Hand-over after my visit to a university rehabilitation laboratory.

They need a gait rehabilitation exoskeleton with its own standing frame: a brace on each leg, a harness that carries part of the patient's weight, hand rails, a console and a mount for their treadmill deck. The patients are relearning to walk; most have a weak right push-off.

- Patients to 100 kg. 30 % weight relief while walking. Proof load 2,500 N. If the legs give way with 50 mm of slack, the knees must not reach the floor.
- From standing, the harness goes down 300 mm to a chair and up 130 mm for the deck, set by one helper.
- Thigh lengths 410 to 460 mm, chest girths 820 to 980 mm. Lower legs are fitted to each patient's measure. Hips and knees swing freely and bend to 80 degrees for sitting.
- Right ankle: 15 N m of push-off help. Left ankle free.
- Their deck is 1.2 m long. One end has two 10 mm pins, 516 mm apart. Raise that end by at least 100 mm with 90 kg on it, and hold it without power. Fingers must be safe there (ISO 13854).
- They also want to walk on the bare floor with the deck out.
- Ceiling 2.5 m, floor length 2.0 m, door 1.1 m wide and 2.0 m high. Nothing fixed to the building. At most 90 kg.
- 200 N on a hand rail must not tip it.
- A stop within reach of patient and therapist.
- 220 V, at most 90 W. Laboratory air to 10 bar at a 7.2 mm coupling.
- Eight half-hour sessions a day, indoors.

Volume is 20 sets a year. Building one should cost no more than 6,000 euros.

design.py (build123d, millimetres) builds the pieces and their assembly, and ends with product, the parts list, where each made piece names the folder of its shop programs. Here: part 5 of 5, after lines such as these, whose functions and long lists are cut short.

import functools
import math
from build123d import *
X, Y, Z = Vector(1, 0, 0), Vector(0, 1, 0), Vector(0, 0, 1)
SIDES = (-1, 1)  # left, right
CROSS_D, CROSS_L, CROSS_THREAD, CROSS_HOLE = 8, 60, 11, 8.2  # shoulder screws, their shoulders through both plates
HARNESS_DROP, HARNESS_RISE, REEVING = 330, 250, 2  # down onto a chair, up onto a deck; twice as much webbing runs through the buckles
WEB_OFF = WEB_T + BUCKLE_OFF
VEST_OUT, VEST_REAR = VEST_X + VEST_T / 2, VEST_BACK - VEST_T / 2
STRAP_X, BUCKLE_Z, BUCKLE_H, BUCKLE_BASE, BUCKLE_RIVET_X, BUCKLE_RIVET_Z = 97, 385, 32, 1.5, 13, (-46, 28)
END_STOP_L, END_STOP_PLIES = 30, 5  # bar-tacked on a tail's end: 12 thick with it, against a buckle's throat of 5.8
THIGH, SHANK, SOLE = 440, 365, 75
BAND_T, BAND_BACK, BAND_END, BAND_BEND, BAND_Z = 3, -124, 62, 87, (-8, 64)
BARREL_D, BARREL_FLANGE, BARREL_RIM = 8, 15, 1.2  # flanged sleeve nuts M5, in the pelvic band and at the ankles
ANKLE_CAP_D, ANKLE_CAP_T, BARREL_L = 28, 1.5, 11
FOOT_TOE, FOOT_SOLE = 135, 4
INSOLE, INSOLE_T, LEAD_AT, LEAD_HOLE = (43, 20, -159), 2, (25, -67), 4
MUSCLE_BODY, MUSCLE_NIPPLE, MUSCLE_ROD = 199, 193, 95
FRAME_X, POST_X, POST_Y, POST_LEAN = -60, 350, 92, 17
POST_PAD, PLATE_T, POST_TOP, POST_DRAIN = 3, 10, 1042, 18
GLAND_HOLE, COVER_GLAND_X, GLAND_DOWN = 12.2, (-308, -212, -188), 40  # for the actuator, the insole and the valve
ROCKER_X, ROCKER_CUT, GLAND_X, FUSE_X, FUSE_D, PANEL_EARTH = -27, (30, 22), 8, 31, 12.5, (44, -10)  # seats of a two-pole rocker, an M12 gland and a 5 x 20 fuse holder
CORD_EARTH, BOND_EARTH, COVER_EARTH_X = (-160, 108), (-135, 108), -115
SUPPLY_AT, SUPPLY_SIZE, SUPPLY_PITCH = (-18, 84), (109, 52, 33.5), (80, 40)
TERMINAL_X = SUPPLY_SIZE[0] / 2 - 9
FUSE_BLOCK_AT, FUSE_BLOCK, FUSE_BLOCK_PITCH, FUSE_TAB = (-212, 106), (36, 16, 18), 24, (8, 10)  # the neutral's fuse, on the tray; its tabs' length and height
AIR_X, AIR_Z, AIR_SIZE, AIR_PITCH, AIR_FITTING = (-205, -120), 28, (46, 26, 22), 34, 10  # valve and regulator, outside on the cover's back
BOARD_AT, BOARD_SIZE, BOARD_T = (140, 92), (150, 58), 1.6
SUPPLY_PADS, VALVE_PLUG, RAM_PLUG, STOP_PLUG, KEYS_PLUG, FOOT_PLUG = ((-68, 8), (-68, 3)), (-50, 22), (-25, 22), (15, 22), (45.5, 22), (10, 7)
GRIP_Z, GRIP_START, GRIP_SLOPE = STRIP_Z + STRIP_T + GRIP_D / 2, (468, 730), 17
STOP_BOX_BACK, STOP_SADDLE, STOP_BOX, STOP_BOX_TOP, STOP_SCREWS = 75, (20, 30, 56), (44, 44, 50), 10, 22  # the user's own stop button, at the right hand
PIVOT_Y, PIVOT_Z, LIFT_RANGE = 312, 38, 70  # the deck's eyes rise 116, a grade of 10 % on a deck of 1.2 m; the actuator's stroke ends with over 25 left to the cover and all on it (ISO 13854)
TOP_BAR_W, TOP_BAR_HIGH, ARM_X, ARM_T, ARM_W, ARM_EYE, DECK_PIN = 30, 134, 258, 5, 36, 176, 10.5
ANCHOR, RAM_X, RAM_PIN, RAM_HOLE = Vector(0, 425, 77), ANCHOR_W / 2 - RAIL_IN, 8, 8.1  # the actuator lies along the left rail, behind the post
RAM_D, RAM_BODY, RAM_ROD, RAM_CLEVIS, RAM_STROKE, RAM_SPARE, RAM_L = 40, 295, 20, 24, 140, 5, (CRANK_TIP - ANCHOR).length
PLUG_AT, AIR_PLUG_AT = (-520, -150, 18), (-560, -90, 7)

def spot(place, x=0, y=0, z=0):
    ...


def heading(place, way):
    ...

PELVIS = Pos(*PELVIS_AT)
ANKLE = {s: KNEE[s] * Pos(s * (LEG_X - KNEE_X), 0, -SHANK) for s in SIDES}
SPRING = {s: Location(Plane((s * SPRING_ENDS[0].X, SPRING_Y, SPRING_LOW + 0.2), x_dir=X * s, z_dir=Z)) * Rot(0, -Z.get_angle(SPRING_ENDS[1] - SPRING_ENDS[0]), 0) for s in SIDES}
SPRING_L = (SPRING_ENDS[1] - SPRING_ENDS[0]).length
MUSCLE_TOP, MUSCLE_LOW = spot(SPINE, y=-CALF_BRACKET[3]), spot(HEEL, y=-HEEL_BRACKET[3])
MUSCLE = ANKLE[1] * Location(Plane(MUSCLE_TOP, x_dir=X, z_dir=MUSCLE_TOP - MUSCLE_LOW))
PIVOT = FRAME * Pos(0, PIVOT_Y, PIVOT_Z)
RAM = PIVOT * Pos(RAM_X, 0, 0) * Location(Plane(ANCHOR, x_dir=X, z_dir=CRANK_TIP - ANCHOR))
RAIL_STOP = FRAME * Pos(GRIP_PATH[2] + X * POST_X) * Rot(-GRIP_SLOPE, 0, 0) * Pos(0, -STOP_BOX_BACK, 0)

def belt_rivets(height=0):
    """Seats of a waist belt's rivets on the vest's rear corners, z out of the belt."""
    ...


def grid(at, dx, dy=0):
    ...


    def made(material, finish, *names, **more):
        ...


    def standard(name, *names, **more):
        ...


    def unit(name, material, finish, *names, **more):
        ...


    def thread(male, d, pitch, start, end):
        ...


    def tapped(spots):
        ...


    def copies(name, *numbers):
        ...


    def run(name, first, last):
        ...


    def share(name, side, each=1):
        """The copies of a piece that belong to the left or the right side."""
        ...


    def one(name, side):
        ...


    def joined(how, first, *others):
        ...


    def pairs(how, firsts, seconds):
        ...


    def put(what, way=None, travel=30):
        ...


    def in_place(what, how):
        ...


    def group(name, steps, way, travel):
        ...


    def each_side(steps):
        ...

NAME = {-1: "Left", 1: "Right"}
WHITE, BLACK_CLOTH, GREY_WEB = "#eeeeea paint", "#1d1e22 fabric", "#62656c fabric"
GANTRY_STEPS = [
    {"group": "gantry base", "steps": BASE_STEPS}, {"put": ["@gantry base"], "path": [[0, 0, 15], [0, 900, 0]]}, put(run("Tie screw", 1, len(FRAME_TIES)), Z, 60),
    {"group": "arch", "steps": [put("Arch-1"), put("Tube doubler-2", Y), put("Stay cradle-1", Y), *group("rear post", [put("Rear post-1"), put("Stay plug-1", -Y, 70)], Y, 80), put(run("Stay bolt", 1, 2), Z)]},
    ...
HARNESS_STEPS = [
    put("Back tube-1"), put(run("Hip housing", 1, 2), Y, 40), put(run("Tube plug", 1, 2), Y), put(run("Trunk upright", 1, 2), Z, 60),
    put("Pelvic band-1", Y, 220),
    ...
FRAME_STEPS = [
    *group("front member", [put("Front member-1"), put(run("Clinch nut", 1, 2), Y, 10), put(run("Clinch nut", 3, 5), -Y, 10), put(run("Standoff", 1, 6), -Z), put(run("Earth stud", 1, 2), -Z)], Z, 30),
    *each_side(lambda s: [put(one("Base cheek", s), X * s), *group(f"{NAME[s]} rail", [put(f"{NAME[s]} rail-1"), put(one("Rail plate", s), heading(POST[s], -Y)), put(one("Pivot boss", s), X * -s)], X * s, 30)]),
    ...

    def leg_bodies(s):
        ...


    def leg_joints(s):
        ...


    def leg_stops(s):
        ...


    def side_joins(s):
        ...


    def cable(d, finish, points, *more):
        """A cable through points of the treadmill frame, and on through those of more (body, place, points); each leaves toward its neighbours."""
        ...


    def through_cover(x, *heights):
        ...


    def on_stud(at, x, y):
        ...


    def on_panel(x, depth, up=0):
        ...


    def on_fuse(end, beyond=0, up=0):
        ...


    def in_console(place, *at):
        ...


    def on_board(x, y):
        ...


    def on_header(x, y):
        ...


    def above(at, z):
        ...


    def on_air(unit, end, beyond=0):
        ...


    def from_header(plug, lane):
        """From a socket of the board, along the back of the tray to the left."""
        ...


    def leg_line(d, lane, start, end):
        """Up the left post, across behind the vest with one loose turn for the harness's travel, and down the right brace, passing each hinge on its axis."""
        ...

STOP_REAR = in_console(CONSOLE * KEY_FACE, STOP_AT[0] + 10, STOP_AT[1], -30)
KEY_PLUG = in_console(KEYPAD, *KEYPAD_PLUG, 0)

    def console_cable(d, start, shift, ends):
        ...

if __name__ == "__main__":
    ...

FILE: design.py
    def bent_legs(angle):
        return {f"{NAME[s]} {joint}": angle for s in SIDES for joint in ("hip", "knee")}

    SEATED = 77  # hips and knees, with the harness at its lowest
    GAIT = [(16, 3, 0), (4, 6, 2), (-10, 8, 10), (-4, 40, -10), (20, 60, 10), (22, 28, 8)]  # hip, knee and ankle, from heel strike through push-off and swing

    product = {
        "name": "Harness gait trainer with leg braces",
        "yearly": 20,
        "pieces": {
            **made("structural steel S355", WHITE, "Floor tube", "Arch leg", "Post socket", "Splice sleeve", "Arch", "Tube doubler", "Stay cradle", "Rear post"),
            **made("mild steel S235", WHITE, "Front member", "Base cheek", "Left rail", "Right rail", "Rail plate", "Pivot boss", "Left post", "Right post", "Post plate", "Crush sleeve", "Handrail", "Handrail sleeve",
                   "Lower bar", "Bar end", "Lift arm", "Lift strut", "Upper bar", "Lift yoke", "Crank", "Anchor fork", "Left frame tie", "Right frame tie"),
            **made("steel DC01", WHITE, "Electrics cover", "Mains plate"),
            **made("mild steel S235", "zinc steel", "Console beam"),
            **made("alloy steel 42CrMo4", "chrome", "Pivot shaft"),
            **made("aluminium 6061-T6", "aluminium", "Hanger body", "Hanger cap", "Spool", "Hip housing", "Stay plug"),
            **made("aluminium 6061-T6", "black anodised", "Knee fork"),
            **made("stainless steel 304", "stainless steel", "Spool link", "Spreader", "Trunk upright", "Back tube", "Left thigh bar", "Right thigh bar", "Left shank bar", "Right shank bar", "Calf bracket", "Heel bracket",
                   "Left calf plate", "Right calf plate", "Foot plate", "Ankle peg"),
            **made("fabric", BLACK_CLOTH, "Vest", "Chest flap", "Left shoulder strap", "Right shoulder strap", "Shoulder tail", "Left leg loop", "Right leg loop", "Loop stop", "Belt tab", "Pelvic strap", "Pelvic tab", "Cuff strap", "Cuff tab"),
            **made("leather", "#e3c9a4 leather", "Instep strap", "Instep tab", "Foot strap", "Foot tab", "Heel flap"),
            **made("fabric", "white fabric", "Cuff tail"),
            **made("ABS", "black plastic", "Back stiffener", "Pelvic band"),
            **made("PP", "white plastic", "Knee wing"),
            **made("foam", "#24408e foam", "Pelvic liner", "Cuff liner"),
            **made("foam", "#d8a526 foam", "Shin pad"),
            **made("foam", "#cf8347 foam", "Ankle pad", "Ankle liner"),
            **made("foam", "#1d1e22 foam", "Back pad", "Side pad", "Loop pad"),
            **made("PA12", "white plastic", "Calf shell", "Foot shell"),
            **made("PA12", "black plastic", "Handrail elbow"),
            **made("acetal (POM)", "black plastic", "Thrust washer", "Ankle washer", "Pivot spacer", "Bar spacer", "Strap roller"),
            **made("acetal (POM)", "#e3c9a4 plastic", "Ankle cap"),
            **made("ABS", "#8e9ea8 plastic", "Console tray", "Console lid", "Console pillar", "Keypad post"),
            **made("rubber", "black rubber", "Post pad"),
            **made("FR4", "green plastic", "Control board", "Keypad board"),
            **standard("ISO4762 M6x60", "Gantry bolt", finish="blackened steel"), **standard("ISO7380 M8x25", "Stay bolt"), **standard("ISO7380 M6x55", "Tie screw"), **standard("ISO7040 M6", "Gantry nut", "Cross nut"),
            **standard("ISO4762 M6x25", "Hanger screw", finish="blackened steel"), **standard("ISO4762 M6x16", "Hanger bolt", finish="blackened steel"),
            **standard("ISO7380 M5x30", "Housing screw"), **standard("ISO7380 M4x30", "Stop screw"), **standard("ISO7380 M5x16", "Thigh screw"),
            **standard("ISO7380 M5x10", "Shank screw", "Plate screw"), **standard("ISO7380 M5x8", "Wing screw"), **standard("ISO7380 M4x6", "Bracket screw"), **standard("ISO7380 M4x8", "Cover screw"),
            **standard("ISO7380 M3x6", "Tray screw", "Board screw"), **standard("ISO7380 M8x16", "Cheek screw"), **standard("ISO4762 M8x50", "Console bolt"),
            **standard("ISO4032 M4", "Earth nut", "Air nut"), **standard("STUD M4x12", "Earth stud"), **standard("STUD M4x30", "Air stud"),
            **standard("TAPPING 4.8x16", "Saddle screw", "Elbow screw"), **standard("TAPPING 4.2x16", "Pillar screw"), **standard("TAPPING 2.9x9.5", "Keypad screw"),
            **standard("RIVET 4x11.5", "Buckle rivet"), **standard("RIVET 4x10", "Upright rivet", "Cuff rivet"), **standard("RIVET 4x6", "Band rivet"), **standard("RIVET 4x8", "Instep rivet"), **standard("RIVET 4x7", "Foot rivet"),
            **standard("ISO7089 M6", "Gantry washer", finish="blackened steel"), **standard("ISO7089 M6", "Cross washer"), **standard("ISO7089 M8", "Console washer"),
            **unit("large washer ISO 7093 M4", "stainless steel", "stainless steel", "Upright washer", "Band washer", "Cuff washer", "Instep washer", "Foot washer"),
            **standard("INSERT M5x6", "Shell insert", "Plate insert"), **standard("INSERT M4x6", "Bracket insert"), **standard("INSERT M8x12", "Elbow insert"),
            **standard("ISO2338 5x20", "Stop pin"), **standard("ISO2338 8x40", "Bar dowel"),
            **standard("DIN6799 4", "Muscle clip"), **standard("DIN6799 6", "Anchor clip"), **standard("CLINCH M4", "Clinch nut"), **standard("STANDOFF M3x8", "Standoff"), **standard("FOOT 30x10", "Rubber foot"), **standard("GLAND M12", "Cord gland", "Cover gland", finish="black plastic"),
            **unit("flanged sleeve nut M5, 8 x 3", "stainless steel", "stainless steel", "Housing nut", threads=[thread(False, 5, 0.8, (0, 0, BARREL_RIM), (0, 0, -BAND_T))]),
            **unit("flanged sleeve nut M5, 8 x 11, ground", "stainless steel", "stainless steel", "Ankle nut", threads=[thread(False, 5, 0.8, (0, 0, BARREL_RIM), (0, 0, -BARREL_L))]),
            **unit("low-head shoulder screw 8 x 60, M6, class 12.9, zinc flake coated to ISO 10683", "alloy steel", "zinc steel", "Cross bolt", threads=[thread(True, 6, 1, (0, 0, -CROSS_L), (0, 0, -CROSS_L - CROSS_THREAD))]),
            **unit("low-head shoulder screw 8 x 15, M6, with locking patch", "stainless steel", "stainless steel", "Hinge screw", threads=[thread(True, 6, 1, (0, 0, -15), (0, 0, -22))]),
            **unit("flanged button screw ISO 7380-2 M5 x 10, with locking patch", "stainless steel", "stainless steel", "Ankle screw", threads=[thread(True, 5, 0.8, (0, 0, 0), (0, 0, -10))]),
            **unit("tension spring 1.4 x 10, 60 long inside its hooks, 30 coils, 1.8 N/mm", "stainless spring steel", "stainless steel", "Toe spring", grams=11),
            **unit("PTFE-lined plain bush 8 x 10 x 5", "bronze", "bronze", "Hinge bush"), **unit("PTFE-lined plain bush 8 x 10 x 4", "bronze", "bronze", "Ankle bush"),
            **unit("PTFE-lined plain bush 20 x 23 x 15", "bronze", "bronze", "Pivot bush"),
            **unit("grooved clevis pin 5 x 22", "stainless steel", "stainless steel", "Muscle pin"),
            **unit("grooved clevis pin 8 x 28", "steel", "zinc steel", "Crank pin"), **unit("grooved clevis pin 8 x 52", "steel", "zinc steel", "Anchor pin"),
            **unit("dome-head frame bolt M8 x 120", "steel", "zinc steel", "Post screw", threads=[thread(True, 8, 1.25, (0, 0, -90), (0, 0, -120))]),
            **unit("countersunk rivet nut M8", "steel", "zinc steel", "Rivet nut", threads=[thread(False, 8, 1.25, (0, 0, 0), (0, 0, -15))]),
            **unit("eye bolt M8, grade 8, working load 8 kN in line", "alloy steel", "brass", "Eye bolt", threads=[thread(True, 8, 1.25, (0, 0, 0), (0, 0, 13))]),
            **unit("oval carabiner 84 mm, 22 kN", "aluminium", "chrome", "Carabiner"), **unit("oval carabiner 84 mm, 22 kN", "aluminium", "#c8283c paint", "Carabiner gate"),
            **unit("endless natural-rubber belt 47 x 4, 60 Shore A, 5 N/mm, 1250 N at 160 % stretch", "rubber", "black rubber", "Elastic belt"),
            **unit("sewn polyethylene tape loop 10 x 350, 15 kN, gathered by an elastic thread", "fabric", BLACK_CLOTH, "Stop link"),
            **unit("polyester webbing strap 40 x 2, 15 kN, with a sewn end stop", "fabric", GREY_WEB, "Left rear strap", "Right rear strap", "Strap end"),
            **unit("polyester webbing strap 40 x 2, 15 kN, with its slider and a sewn end stop", "fabric", GREY_WEB, "Left front strap", "Right front strap"),
            **unit("cam buckle on a webbing tab 40 x 180, 5 kN", "aluminium", "black paint", "Front buckle"), **unit("cam buckle on a webbing tab 40 x 180, 5 kN", "fabric", BLACK_CLOTH, "Front tab"),
            **unit("polyester webbing strap 40 x 2, 15 kN, with its slider and a sewn end stop", "acetal", "black plastic", "Strap slider"), **unit("cam buckle for 40 mm webbing, 5 kN", "aluminium", "black paint", "Cam buckle", "Buckle cam"),
            **unit("cam-buckle belt 50 x 2, 5 kN", "fabric", BLACK_CLOTH, "Waist belt"), **unit("cam-buckle belt 50 x 2, 5 kN", "aluminium", "black paint", "Waist buckle"),
            **unit("cam buckle on a webbing tab 50 x 180, 5 kN", "aluminium", "black paint", "Leg buckle"), **unit("cam buckle on a webbing tab 50 x 180, 5 kN", "fabric", BLACK_CLOTH, "Leg tab"),
            **unit("double-cap rivet 4 x 6, caps 10", "brass", "chrome", "Belt rivet", set=True),
            **unit("saddle foot for 48 mm tube", "PA6", "grey plastic", "Saddle foot"), **unit("ribbed tube plug 80 x 40", "HDPE", "white plastic", "Rail plug"), **unit("blanking plug 22", "HDPE", "white plastic", "Hole plug"),
            **unit("ribbed tube plug 16", "rubber", "black rubber", "Tube plug"), **unit("snap bush 14 for 2 mm", "PA6", "black plastic", "Post bush"), **unit("snap bush 14 for 10 mm", "PA6", "black plastic", "Console bush"),
            **unit("rubber bumper 38 x 12 with M8 stud", "rubber", "#2b2720 plastic", "Bumper", threads=[thread(True, 8, 1.25, (0, 0, 0), (0, 0, -14))]),
            **unit("self-adhesive twin clip for 6 and 3 mm", "PA6", "black plastic", "Hose clip"),
            **unit("insole with heel and toe switch, 5 V 1 mA", "rubber", "black rubber", "Insole", grams=35),
            **unit("pneumatic muscle actuator 20 x 205, 42 mm stroke, at 4 bar 350 N stretched and 210 N shortened", "rubber", "black rubber", "Air muscle", grams=80),
            **unit("pneumatic muscle actuator 20 x 205, 42 mm stroke, at 4 bar 350 N stretched and 210 N shortened", "aluminium", "aluminium", "Muscle end", grams=15),
            **unit("in-line linear actuator 24 V 2 A, 2200 N push and pull, 140 mm stroke, self-locking, with end switches and Hall encoder", "aluminium", "aluminium", "Actuator", grams=950),
            **unit("in-line linear actuator 24 V 2 A, 2200 N push and pull, 140 mm stroke, self-locking, with end switches and Hall encoder", "stainless steel", "stainless steel", "Actuator rod", grams=250),
            **unit("three-way proportional air valve 24 V 2.5 W, 0 to 4 bar, venting without current", "aluminium", "aluminium", "Air valve", grams=90),
            **unit("air regulator, sealed at 4 bar, with relief valve 4.5 bar, inlet to 10 bar", "aluminium", "aluminium", "Air regulator", grams=80),
            **unit("encapsulated medical power supply 220 V to 24 V 90 W", "PC", "black plastic", "Power supply", grams=260, threads=tapped(grid((0, 0), *SUPPLY_PITCH))),
            **unit("two-pole rocker switch 250 V 16 A", "PA6", "#c0202a plastic", "Mains switch", grams=14),
            **unit("panel fuse holder 5 x 20 with fuse T 2 A 250 V", "PA6", "black plastic", "Fuse holder", grams=8, threads=[thread(True, 12, 1.5, (0, 0, 0), (0, 0, -12))]),
            **unit("covered chassis fuse holder 5 x 20 with fuse T 2 A 250 V", "PA6", "black plastic", "Fuse block", grams=10, threads=tapped(grid((0, 0), FUSE_BLOCK_PITCH))),
            **unit("lock nut M12 x 1.5", "PA6", "black plastic", "Panel nut", threads=[thread(False, 12, 1.5, (0, 0, 0), (0, 0, 3))]),
            **unit("moulded earthed mains plug 250 V 16 A", "PVC", "black plastic", "Mains plug", grams=45), **unit("toothed ring terminal M4", "brass", "brass", "Earth tag"),
            **unit("quick-coupling plug 7.2 with push-in fitting for 6 mm hose", "brass", "chrome", "Air plug"),
            **unit("latching emergency stop switch 22 mm, 2 NC, 24 V 5 A", "PA6", "red plastic", "Stop button", grams=35, threads=[thread(True, 22, 1, (0, 0, 0), (0, 0, -14))]),
            **unit("latching emergency stop switch in a box with rail clamp, 2 NC, 24 V 5 A", "PC", "#e0b820 plastic", "Stop box", grams=80,
                   threads=[thread(False, 4, 0.7, (1, 0, k * STOP_SCREWS), (14, 0, k * STOP_SCREWS)) for k in SIDES]),
            **unit("latching emergency stop switch in a box with rail clamp, 2 NC, 24 V 5 A", "PA6", "red plastic", "Stop knob", grams=10),
            **unit("clamp cap for 32 mm rail", "PA6", "grey plastic", "Stop clamp"),
            **unit("tactile push button 6 x 6 with round cap, 12 V 50 mA", "PA6", "black plastic", "Key switch", grams=0.8),
            **unit("ring nut M22 x 1", "PA6", "black plastic", "Stop button nut", threads=[thread(False, 22, 1, (0, 0, 0), (0, 0, 5))]),
        },
        "bodies": {
            "frame": [],
            "harness": ["Vest-1", "Back stiffener-1", "Left shoulder strap-1", "Right shoulder strap-1", "Back tube-1", "Pelvic band-1", "Pelvic liner-1", "Pelvic strap-1", "Pelvic tab-1", *run("Buckle rivet", 1, 8),
                        "Back pad-1", "Left leg loop-1", "Right leg loop-1", "Shoulder tail-1", "Hose clip-3", *run("Belt rivet", 1, 8), *run("Loop stop", 1, 2 * END_STOP_PLIES),
                        *(copy for name in ("Loop pad", "Leg buckle", "Leg tab", "Front buckle", "Front tab", "Waist belt", "Waist buckle") for copy in run(name, 1, 2)),
                        *(copy for name in ("Chest flap", "Belt tab", "Cam buckle", "Buckle cam", "Trunk upright", "Hip housing", "Tube plug", "Hinge screw", "Stop pin") for copy in run(name, 1, 2)),
                        *(copy for name in ("Side pad", "Upright washer", "Upright rivet", "Band washer", "Band rivet", "Housing screw", "Housing nut", "Thrust washer") for copy in run(name, 1, 4))],
            **leg_bodies(-1), **leg_bodies(1),
            "muscle": ["Air muscle-1"], "muscle end": ["Muscle end-1"],
            "lifting frame": ["Lower bar-1", "Upper bar-1", "Lift yoke-1", "Rivet nut-7", "Bumper-1", "Crank-1",
                              *(copy for name in ("Bar end", "Lift arm", "Lift strut", "Pivot shaft", "Pivot spacer", "Bar dowel") for copy in run(name, 1, 2))],
            "actuator": ["Actuator-1"], "actuator rod": ["Actuator rod-1", "Crank pin-1", "Anchor clip-1"],
        },
        # Welds are MIG; pillars and keypad posts are solvent-cemented. Screws in metal threads that have no lock nut or patch are set with thread-locking adhesive.
        "joins": [
            *each_side(side_joins), *joined("weld", "Tube doubler-1", "Floor tube-1", "Post socket-1"), *joined("weld", "Post socket-1", "Splice sleeve-3"), *joined("weld", "Tube doubler-2", "Arch-1", "Stay cradle-1"),
            *joined("sew", "Vest-1", *run("Belt tab", 1, 2)), *joined("sew", "Pelvic strap-1", "Pelvic tab-1"),
            *joined("sew", "Chest flap-1", "Shoulder tail-1"), *([rivet, "Vest-1", "stake"] for rivet in run("Belt rivet", 1, 8)),
            *joined("sew", "Cuff tab-1", "Cuff tail-1"), *pairs("glue", ("Pelvic band-1", "Vest-1", "Back stiffener-1", "Foot shell-2"), ("Pelvic liner-1", "Back stiffener-1", "Back pad-1", "Insole-1")),
            *pairs("glue", ("Right shank bar-1", "Right thigh bar-1", "Trunk upright-2"), run("Hose clip", 1, 3)), *joined("clamp", "Handrail-2", "Stop box-1"),
            *pairs("press", run("Hinge bush", 1, 4), copies("Left thigh bar", 1) + copies("Right thigh bar", 1) + copies("Left shank bar", 1) + copies("Right shank bar", 1)),
            *pairs("press", run("Stop pin", 1, 4), run("Hip housing", 1, 2) + run("Knee fork", 1, 2)),
            *joined("weld", "Upper bar-1", "Lift yoke-1"), *joined("crimp", "Lower bar-1", "Rivet nut-7"), *joined("weld", "Bar end-1", "Crank-1"), *joined("press", "Electrics cover-1", *run("Air stud", 1, 4)),
            *joined("press", "Front member-1", *run("Clinch nut", 1, 5), *run("Standoff", 1, 6), *run("Earth stud", 1, 2)), *pairs("press", ("Mains plate-1", "Electrics cover-1"), run("Earth stud", 3, 4)),
            *pairs("snap", ("Mains plate-1", "Left post-1", "Left post-1", "Right post-1", "Post plate-4"), ("Mains switch-1", *run("Post bush", 1, 3), "Console bush-1")),
            *joined("glue", "Console lid-1", *run("Console pillar", 1, 4), *run("Keypad post", 1, 6)), *joined("solder", "Keypad board-1", *run("Key switch", 1, 4)),
        ],
        "joints": [
            {"name": "harness height", "type": "slide", "on": "frame", "moves": "harness", "at": spot(PELVIS, 0, VEST_REAR - WEB_OFF, BUCKLE_Z), "axis": Z, "range": [-HARNESS_DROP, HARNESS_RISE],
             "after": bent_legs(SEATED), "holds_by": ["Buckle cam-1", "Strap end-1"]},
            *each_side(leg_joints),
            {"name": "muscle swing", "type": "hinge", "on": "Right shank", "moves": "muscle", "at": MUSCLE.position, "axis": X},
            {"name": "muscle stroke", "type": "slide", "on": "muscle", "moves": "muscle end", "at": spot(MUSCLE, z=-MUSCLE_BODY), "axis": heading(MUSCLE, Z), "range": [-20.5, 22]},
            {"name": "lift", "type": "hinge", "on": "frame", "moves": "lifting frame", "at": PIVOT.position, "axis": X, "range": [0, LIFT_RANGE]},
            {"name": "actuator swing", "type": "hinge", "on": "frame", "moves": "actuator", "at": RAM.position, "axis": X},
            {"name": "actuator stroke", "type": "slide", "on": "actuator", "moves": "actuator rod", "at": spot(RAM, z=RAM_BODY), "axis": heading(RAM, Z), "range": [-RAM_SPARE, RAM_STROKE - RAM_SPARE]},
        ],
        "stops": each_side(leg_stops),
        "loops": [{"between": ["muscle end", "Right foot"], "at": spot(ANKLE[1], *MUSCLE_LOW), "axis": X}, {"between": ["actuator rod", "lifting frame"], "at": spot(RAM, z=RAM_L), "axis": X}],
        "slings": [[strap, "frame", "harness"] for s in SIDES for strap in (f"{NAME[s]} front strap-1", f"{NAME[s]} rear strap-1")],
        "bends": [[one("Strap end", s), one("Buckle cam", s)] for s in SIDES],  # a tail's folds open as it runs into its buckle
        "springs": [{"copy": copy, "from": [f"{NAME[s]} foot", spot(ANKLE[s] * SPRING[k])], "to": [f"{NAME[s]} shank", spot(ANKLE[s] * SPRING[k], z=SPRING_L)]}
                    for s in SIDES for copy, k in zip(share("Toe spring", s, 2), SIDES)],
        "drives": [
            {"joint": "lift", "by": ["Actuator-1", "Actuator rod-1"], "rated": 169, "peak": 230, "speed": 2.5, "brake": True},  # 2200 N and 5 mm/s on a lever of 77 upright and 109 lowered; the screw locks itself
            {"joint": "Right ankle", "by": ["Air muscle-1", "Muscle end-1"], "rated": 15, "peak": 25, "speed": 100},  # 210 to 350 N behind the heel; it only pulls, and the toe springs stretch it again
        ],
        "tools": [{"on": "Upper bar-1", "at": spot(PIVOT, 0, 0, ARM_EYE), "payload_kg": 90}],  # the front of a deck with a user of 100 kg who walks on it
        "carries": [{"on": run("Loop pad", 1, 2), "newtons": 2500}],
        # Mains, 220 V 1 A: plug, gland, a fuse in each core, two-pole switch, supply with its own filter. The earth core has a stud of its own on the tray; mains plate and cover are bonded to a second.
        # The neutral's fuse stands on the tray, on push-on leads with a service loop; the cover carries no mains part.
        # 24 V 3.7 A: supply to J1 of the control board. Relays K1 and K2 in series feed the drives; each coil runs through one contact of both stop buttons (J5), and the controller reads a welded contact between them.
        # 5 V 0.2 A: regulator U1, for the microcontroller, the keypad (J6), the insole's heel and toe switch (J7) and the actuator's Hall encoder (three pins of J2).
        # Actuator, 2 A: H-bridge U2 (3.6 A, limited to 2 A) by J2; its end switches lie in its motor leads, and it runs only while a key is held.
        # Air valve, 0.1 A: pulsed by transistor Q1 through J4, to the pressure that the keys set, from heel-off to toe-off only.
        # The leads of J2 and J4 to J7 pass their glands and bushes bare, and end in keyed screw-terminal plugs.
        # Air, to 10 bar: plug and blue hose to the regulator, 4 bar on to the valve, black hose up the left post and down the right brace to the muscle. The valve vents outside the cover.
        "cables": [
            cable(6.5, "black rubber", [PLUG_AT, (-470, -145, 10), (-425, -95, 50), (-395, -25, 160), (-335, -5, 175), (-275, -25, 115), on_panel(GLAND_X - 14, -62, 14), on_panel(GLAND_X, -38), on_panel(GLAND_X, -20), on_panel(GLAND_X, 12)]),
            cable(2, "brown rubber", [on_panel(GLAND_X, 12), on_panel(GLAND_X + 6, 30), on_panel(FUSE_X - 6, 36), on_panel(FUSE_X, 26)]),
            cable(2, "brown rubber", [on_panel(FUSE_X, 22, 5), on_panel(FUSE_X - 12, 26, 16), on_panel(ROCKER_X + 14, 34, 10), on_panel(ROCKER_X + 6, 28, 5.5)]),
            cable(2, "blue rubber", [on_panel(GLAND_X, 12), on_panel(GLAND_X + 1, 36, -2), on_fuse(1, -12, 22), on_fuse(1, 16, 18), on_fuse(1, 16, 2), on_fuse(1)]),
            cable(2, "blue rubber", [on_fuse(-1), on_fuse(-1, 32, 2), on_fuse(-1, 32, 18), on_panel(ROCKER_X + 6, 48, -8), on_panel(ROCKER_X + 6, 28, -5.5)]),
            cable(2, "green rubber", [on_panel(GLAND_X, 12), on_panel(GLAND_X + 3, 30, -14), above(on_stud(CORD_EARTH, -22, -14), 7), on_stud(CORD_EARTH, -4, -1)]),
            cable(2, "green rubber", [on_panel(PANEL_EARTH[0] - 2, 1, PANEL_EARTH[1] - 3), on_panel(PANEL_EARTH[0] - 2, 14, PANEL_EARTH[1] - 6), above(on_stud(BOND_EARTH, -8, -24), 4), on_stud(BOND_EARTH, -1, -4)]),
            cable(2, "green rubber", [*through_cover(COVER_EARTH_X + 4, -2), *through_cover(COVER_EARTH_X + 14, -16), (-88, 68, 44), (-92, 66, 20), above(on_stud(BOND_EARTH, 22, -14), 3), on_stud(BOND_EARTH, 4, -1)]),
            *(cable(2, colour, [on_panel(ROCKER_X - 6, 28, up), on_panel(ROCKER_X - 6, 38, up - 4), (-240, 86 + up / 2, 34 + up / 2), (-170, 88 + up / 2, 32), (SUPPLY_AT[0] - TERMINAL_X, SUPPLY_AT[1] + up, 35)])
              for colour, up in (("brown rubber", 5.5), ("blue rubber", -5.5))),
            *(cable(2, colour, [(SUPPLY_AT[0] + TERMINAL_X, BOARD_AT[1] + y, 36), (55, BOARD_AT[1] + y, 34), on_board(x, y)]) for colour, (x, y) in zip(("red rubber", "black rubber"), SUPPLY_PADS)),
            cable(4, "black rubber", [*from_header(VALVE_PLUG, 2), (-176, 96, 52), *through_cover(COVER_GLAND_X[2], -14, 0, 26), (AIR_X[0] + 36, 140, 78), (AIR_X[0] + 36, 138, 52), (AIR_X[0] + 16, 137, 48)]),
            cable(5, "black rubber", [*from_header(RAM_PLUG, 0), (-215, 117, 49), (-250, 114, 48), (-288, 94, 46), *through_cover(COVER_GLAND_X[0], -14, 0, 30), (-304, 170, 112), (-318, 215, 104), (-340, 255, 96), *((-345, y, 94) for y in (420, 620, 650)),
                                      (-340, 690, 108), (RAM_X - RAM_D / 2, 700, PIVOT_Z + ANCHOR.Z)]),
            console_cable(5, on_header(*KEYS_PLUG), 3, [(300, 360, POST_TOP + 36), (140, 380, POST_TOP + 50), above(KEY_PLUG, -18), KEY_PLUG]),
            console_cable(4, on_header(*STOP_PLUG), -3, [(300, 350, POST_TOP + 28), (190, 400, POST_TOP + 42), STOP_REAR]),
            cable(4, "grey rubber", [above(STOP_REAR, -4), (190, 425, POST_TOP + 30), (300, 428, POST_TOP + 18), (POST_X - 22, 455, GRIP_Z - 10), *((POST_X - 13.5, y, GRIP_Z - 13.5) for y in (478, 500, 580)),
                                     *(in_console(RAIL_STOP, *at) for at in ((0, -100, -19), (25, -55, -24), (38, -STOP_BOX[1] / 2, -24)))]),
            cable(6, "blue rubber", [AIR_PLUG_AT, (-520, -88, 5), (-400, -60, 3), (-312, -10, 50), (-296, 45, 112), (-296, 105, 116), (-292, 165, 70), (-262, 180, 8), (-160, 182, 3), (-80, 178, 10), (-58, 156, 22),
                                    on_air(1, 1, 14), on_air(1, 1)]),
            cable(6, "blue rubber", [on_air(1, -1), on_air(0, 1)]),
            leg_line(6, 0, [on_air(0, -1), on_air(0, -1, 14), (-290, 146, 36), (-316, 160, 90), (-296, 160, 160)], ("muscle", MUSCLE, [(70, 0, -MUSCLE_NIPPLE - 6), (18, 0, -MUSCLE_NIPPLE)])),
            leg_line(3, 1, [*from_header(FOOT_PLUG, 1), (-178, 113, 51), (-200, 98, 53), *through_cover(COVER_GLAND_X[1], -14, 0, 26), (-228, 120, 112), (-262, 100, 116), (-288, 118, 155)],
                     ("Right foot", ANKLE[1], [(68, 12, -45), (58, *LEAD_AT), (44, *LEAD_AT), (33, LEAD_AT[0], FOOT_SOLE + INSOLE_T - SOLE)])),
        ],
        "order": [
            *FRAME_STEPS, *GANTRY_STEPS, *group("harness", HARNESS_STEPS, Y, 400),
            *each_side(lambda s: [in_place([f"{NAME[s]} rear strap-1", one("Strap end", s)], "threaded"), in_place(f"{NAME[s]} front strap-1", "threaded"),
                                  {**put(one("Strap slider", s)), "along": f"{NAME[s]} front strap-1"}]),
            *(step for k in (1, 2) for step in (put(f"Waist buckle-{k}", Y), in_place(f"Waist belt-{k}", "threaded"))),
            *(put(copies("Belt rivet", k + 1, k + 5), heading(seat, Z)) for k, seat in enumerate(belt_rivets())), put(["Mains plug-1", "Air plug-1"], Z)],
        "show": [
            {"move": {"harness height": 45, "lift": 60}, "seconds": 1.5},
            *({"move": {f"{NAME[s]} {joint}": angle for s, k in zip(SIDES, (phase, phase + 3)) for joint, angle in zip(("hip", "knee", "ankle"), GAIT[k % len(GAIT)])}, "seconds": 0.35}
              for phase in range(2, 12)),
            {"move": {"lift": 0, **{f"{NAME[s]} {joint}": 0 for s in SIDES for joint in ("hip", "knee", "ankle")}}, "seconds": 1},
            *({"move": {"harness height": height, **bent_legs(angle)}, "seconds": 0.5} for angle, height in ((25, 0), (50, -140), (SEATED, -HARNESS_DROP))),
        ],
        "spec": {"grams": 76000, "size": [None, None, 2335], "volts": 220, "watts": 90},
    }
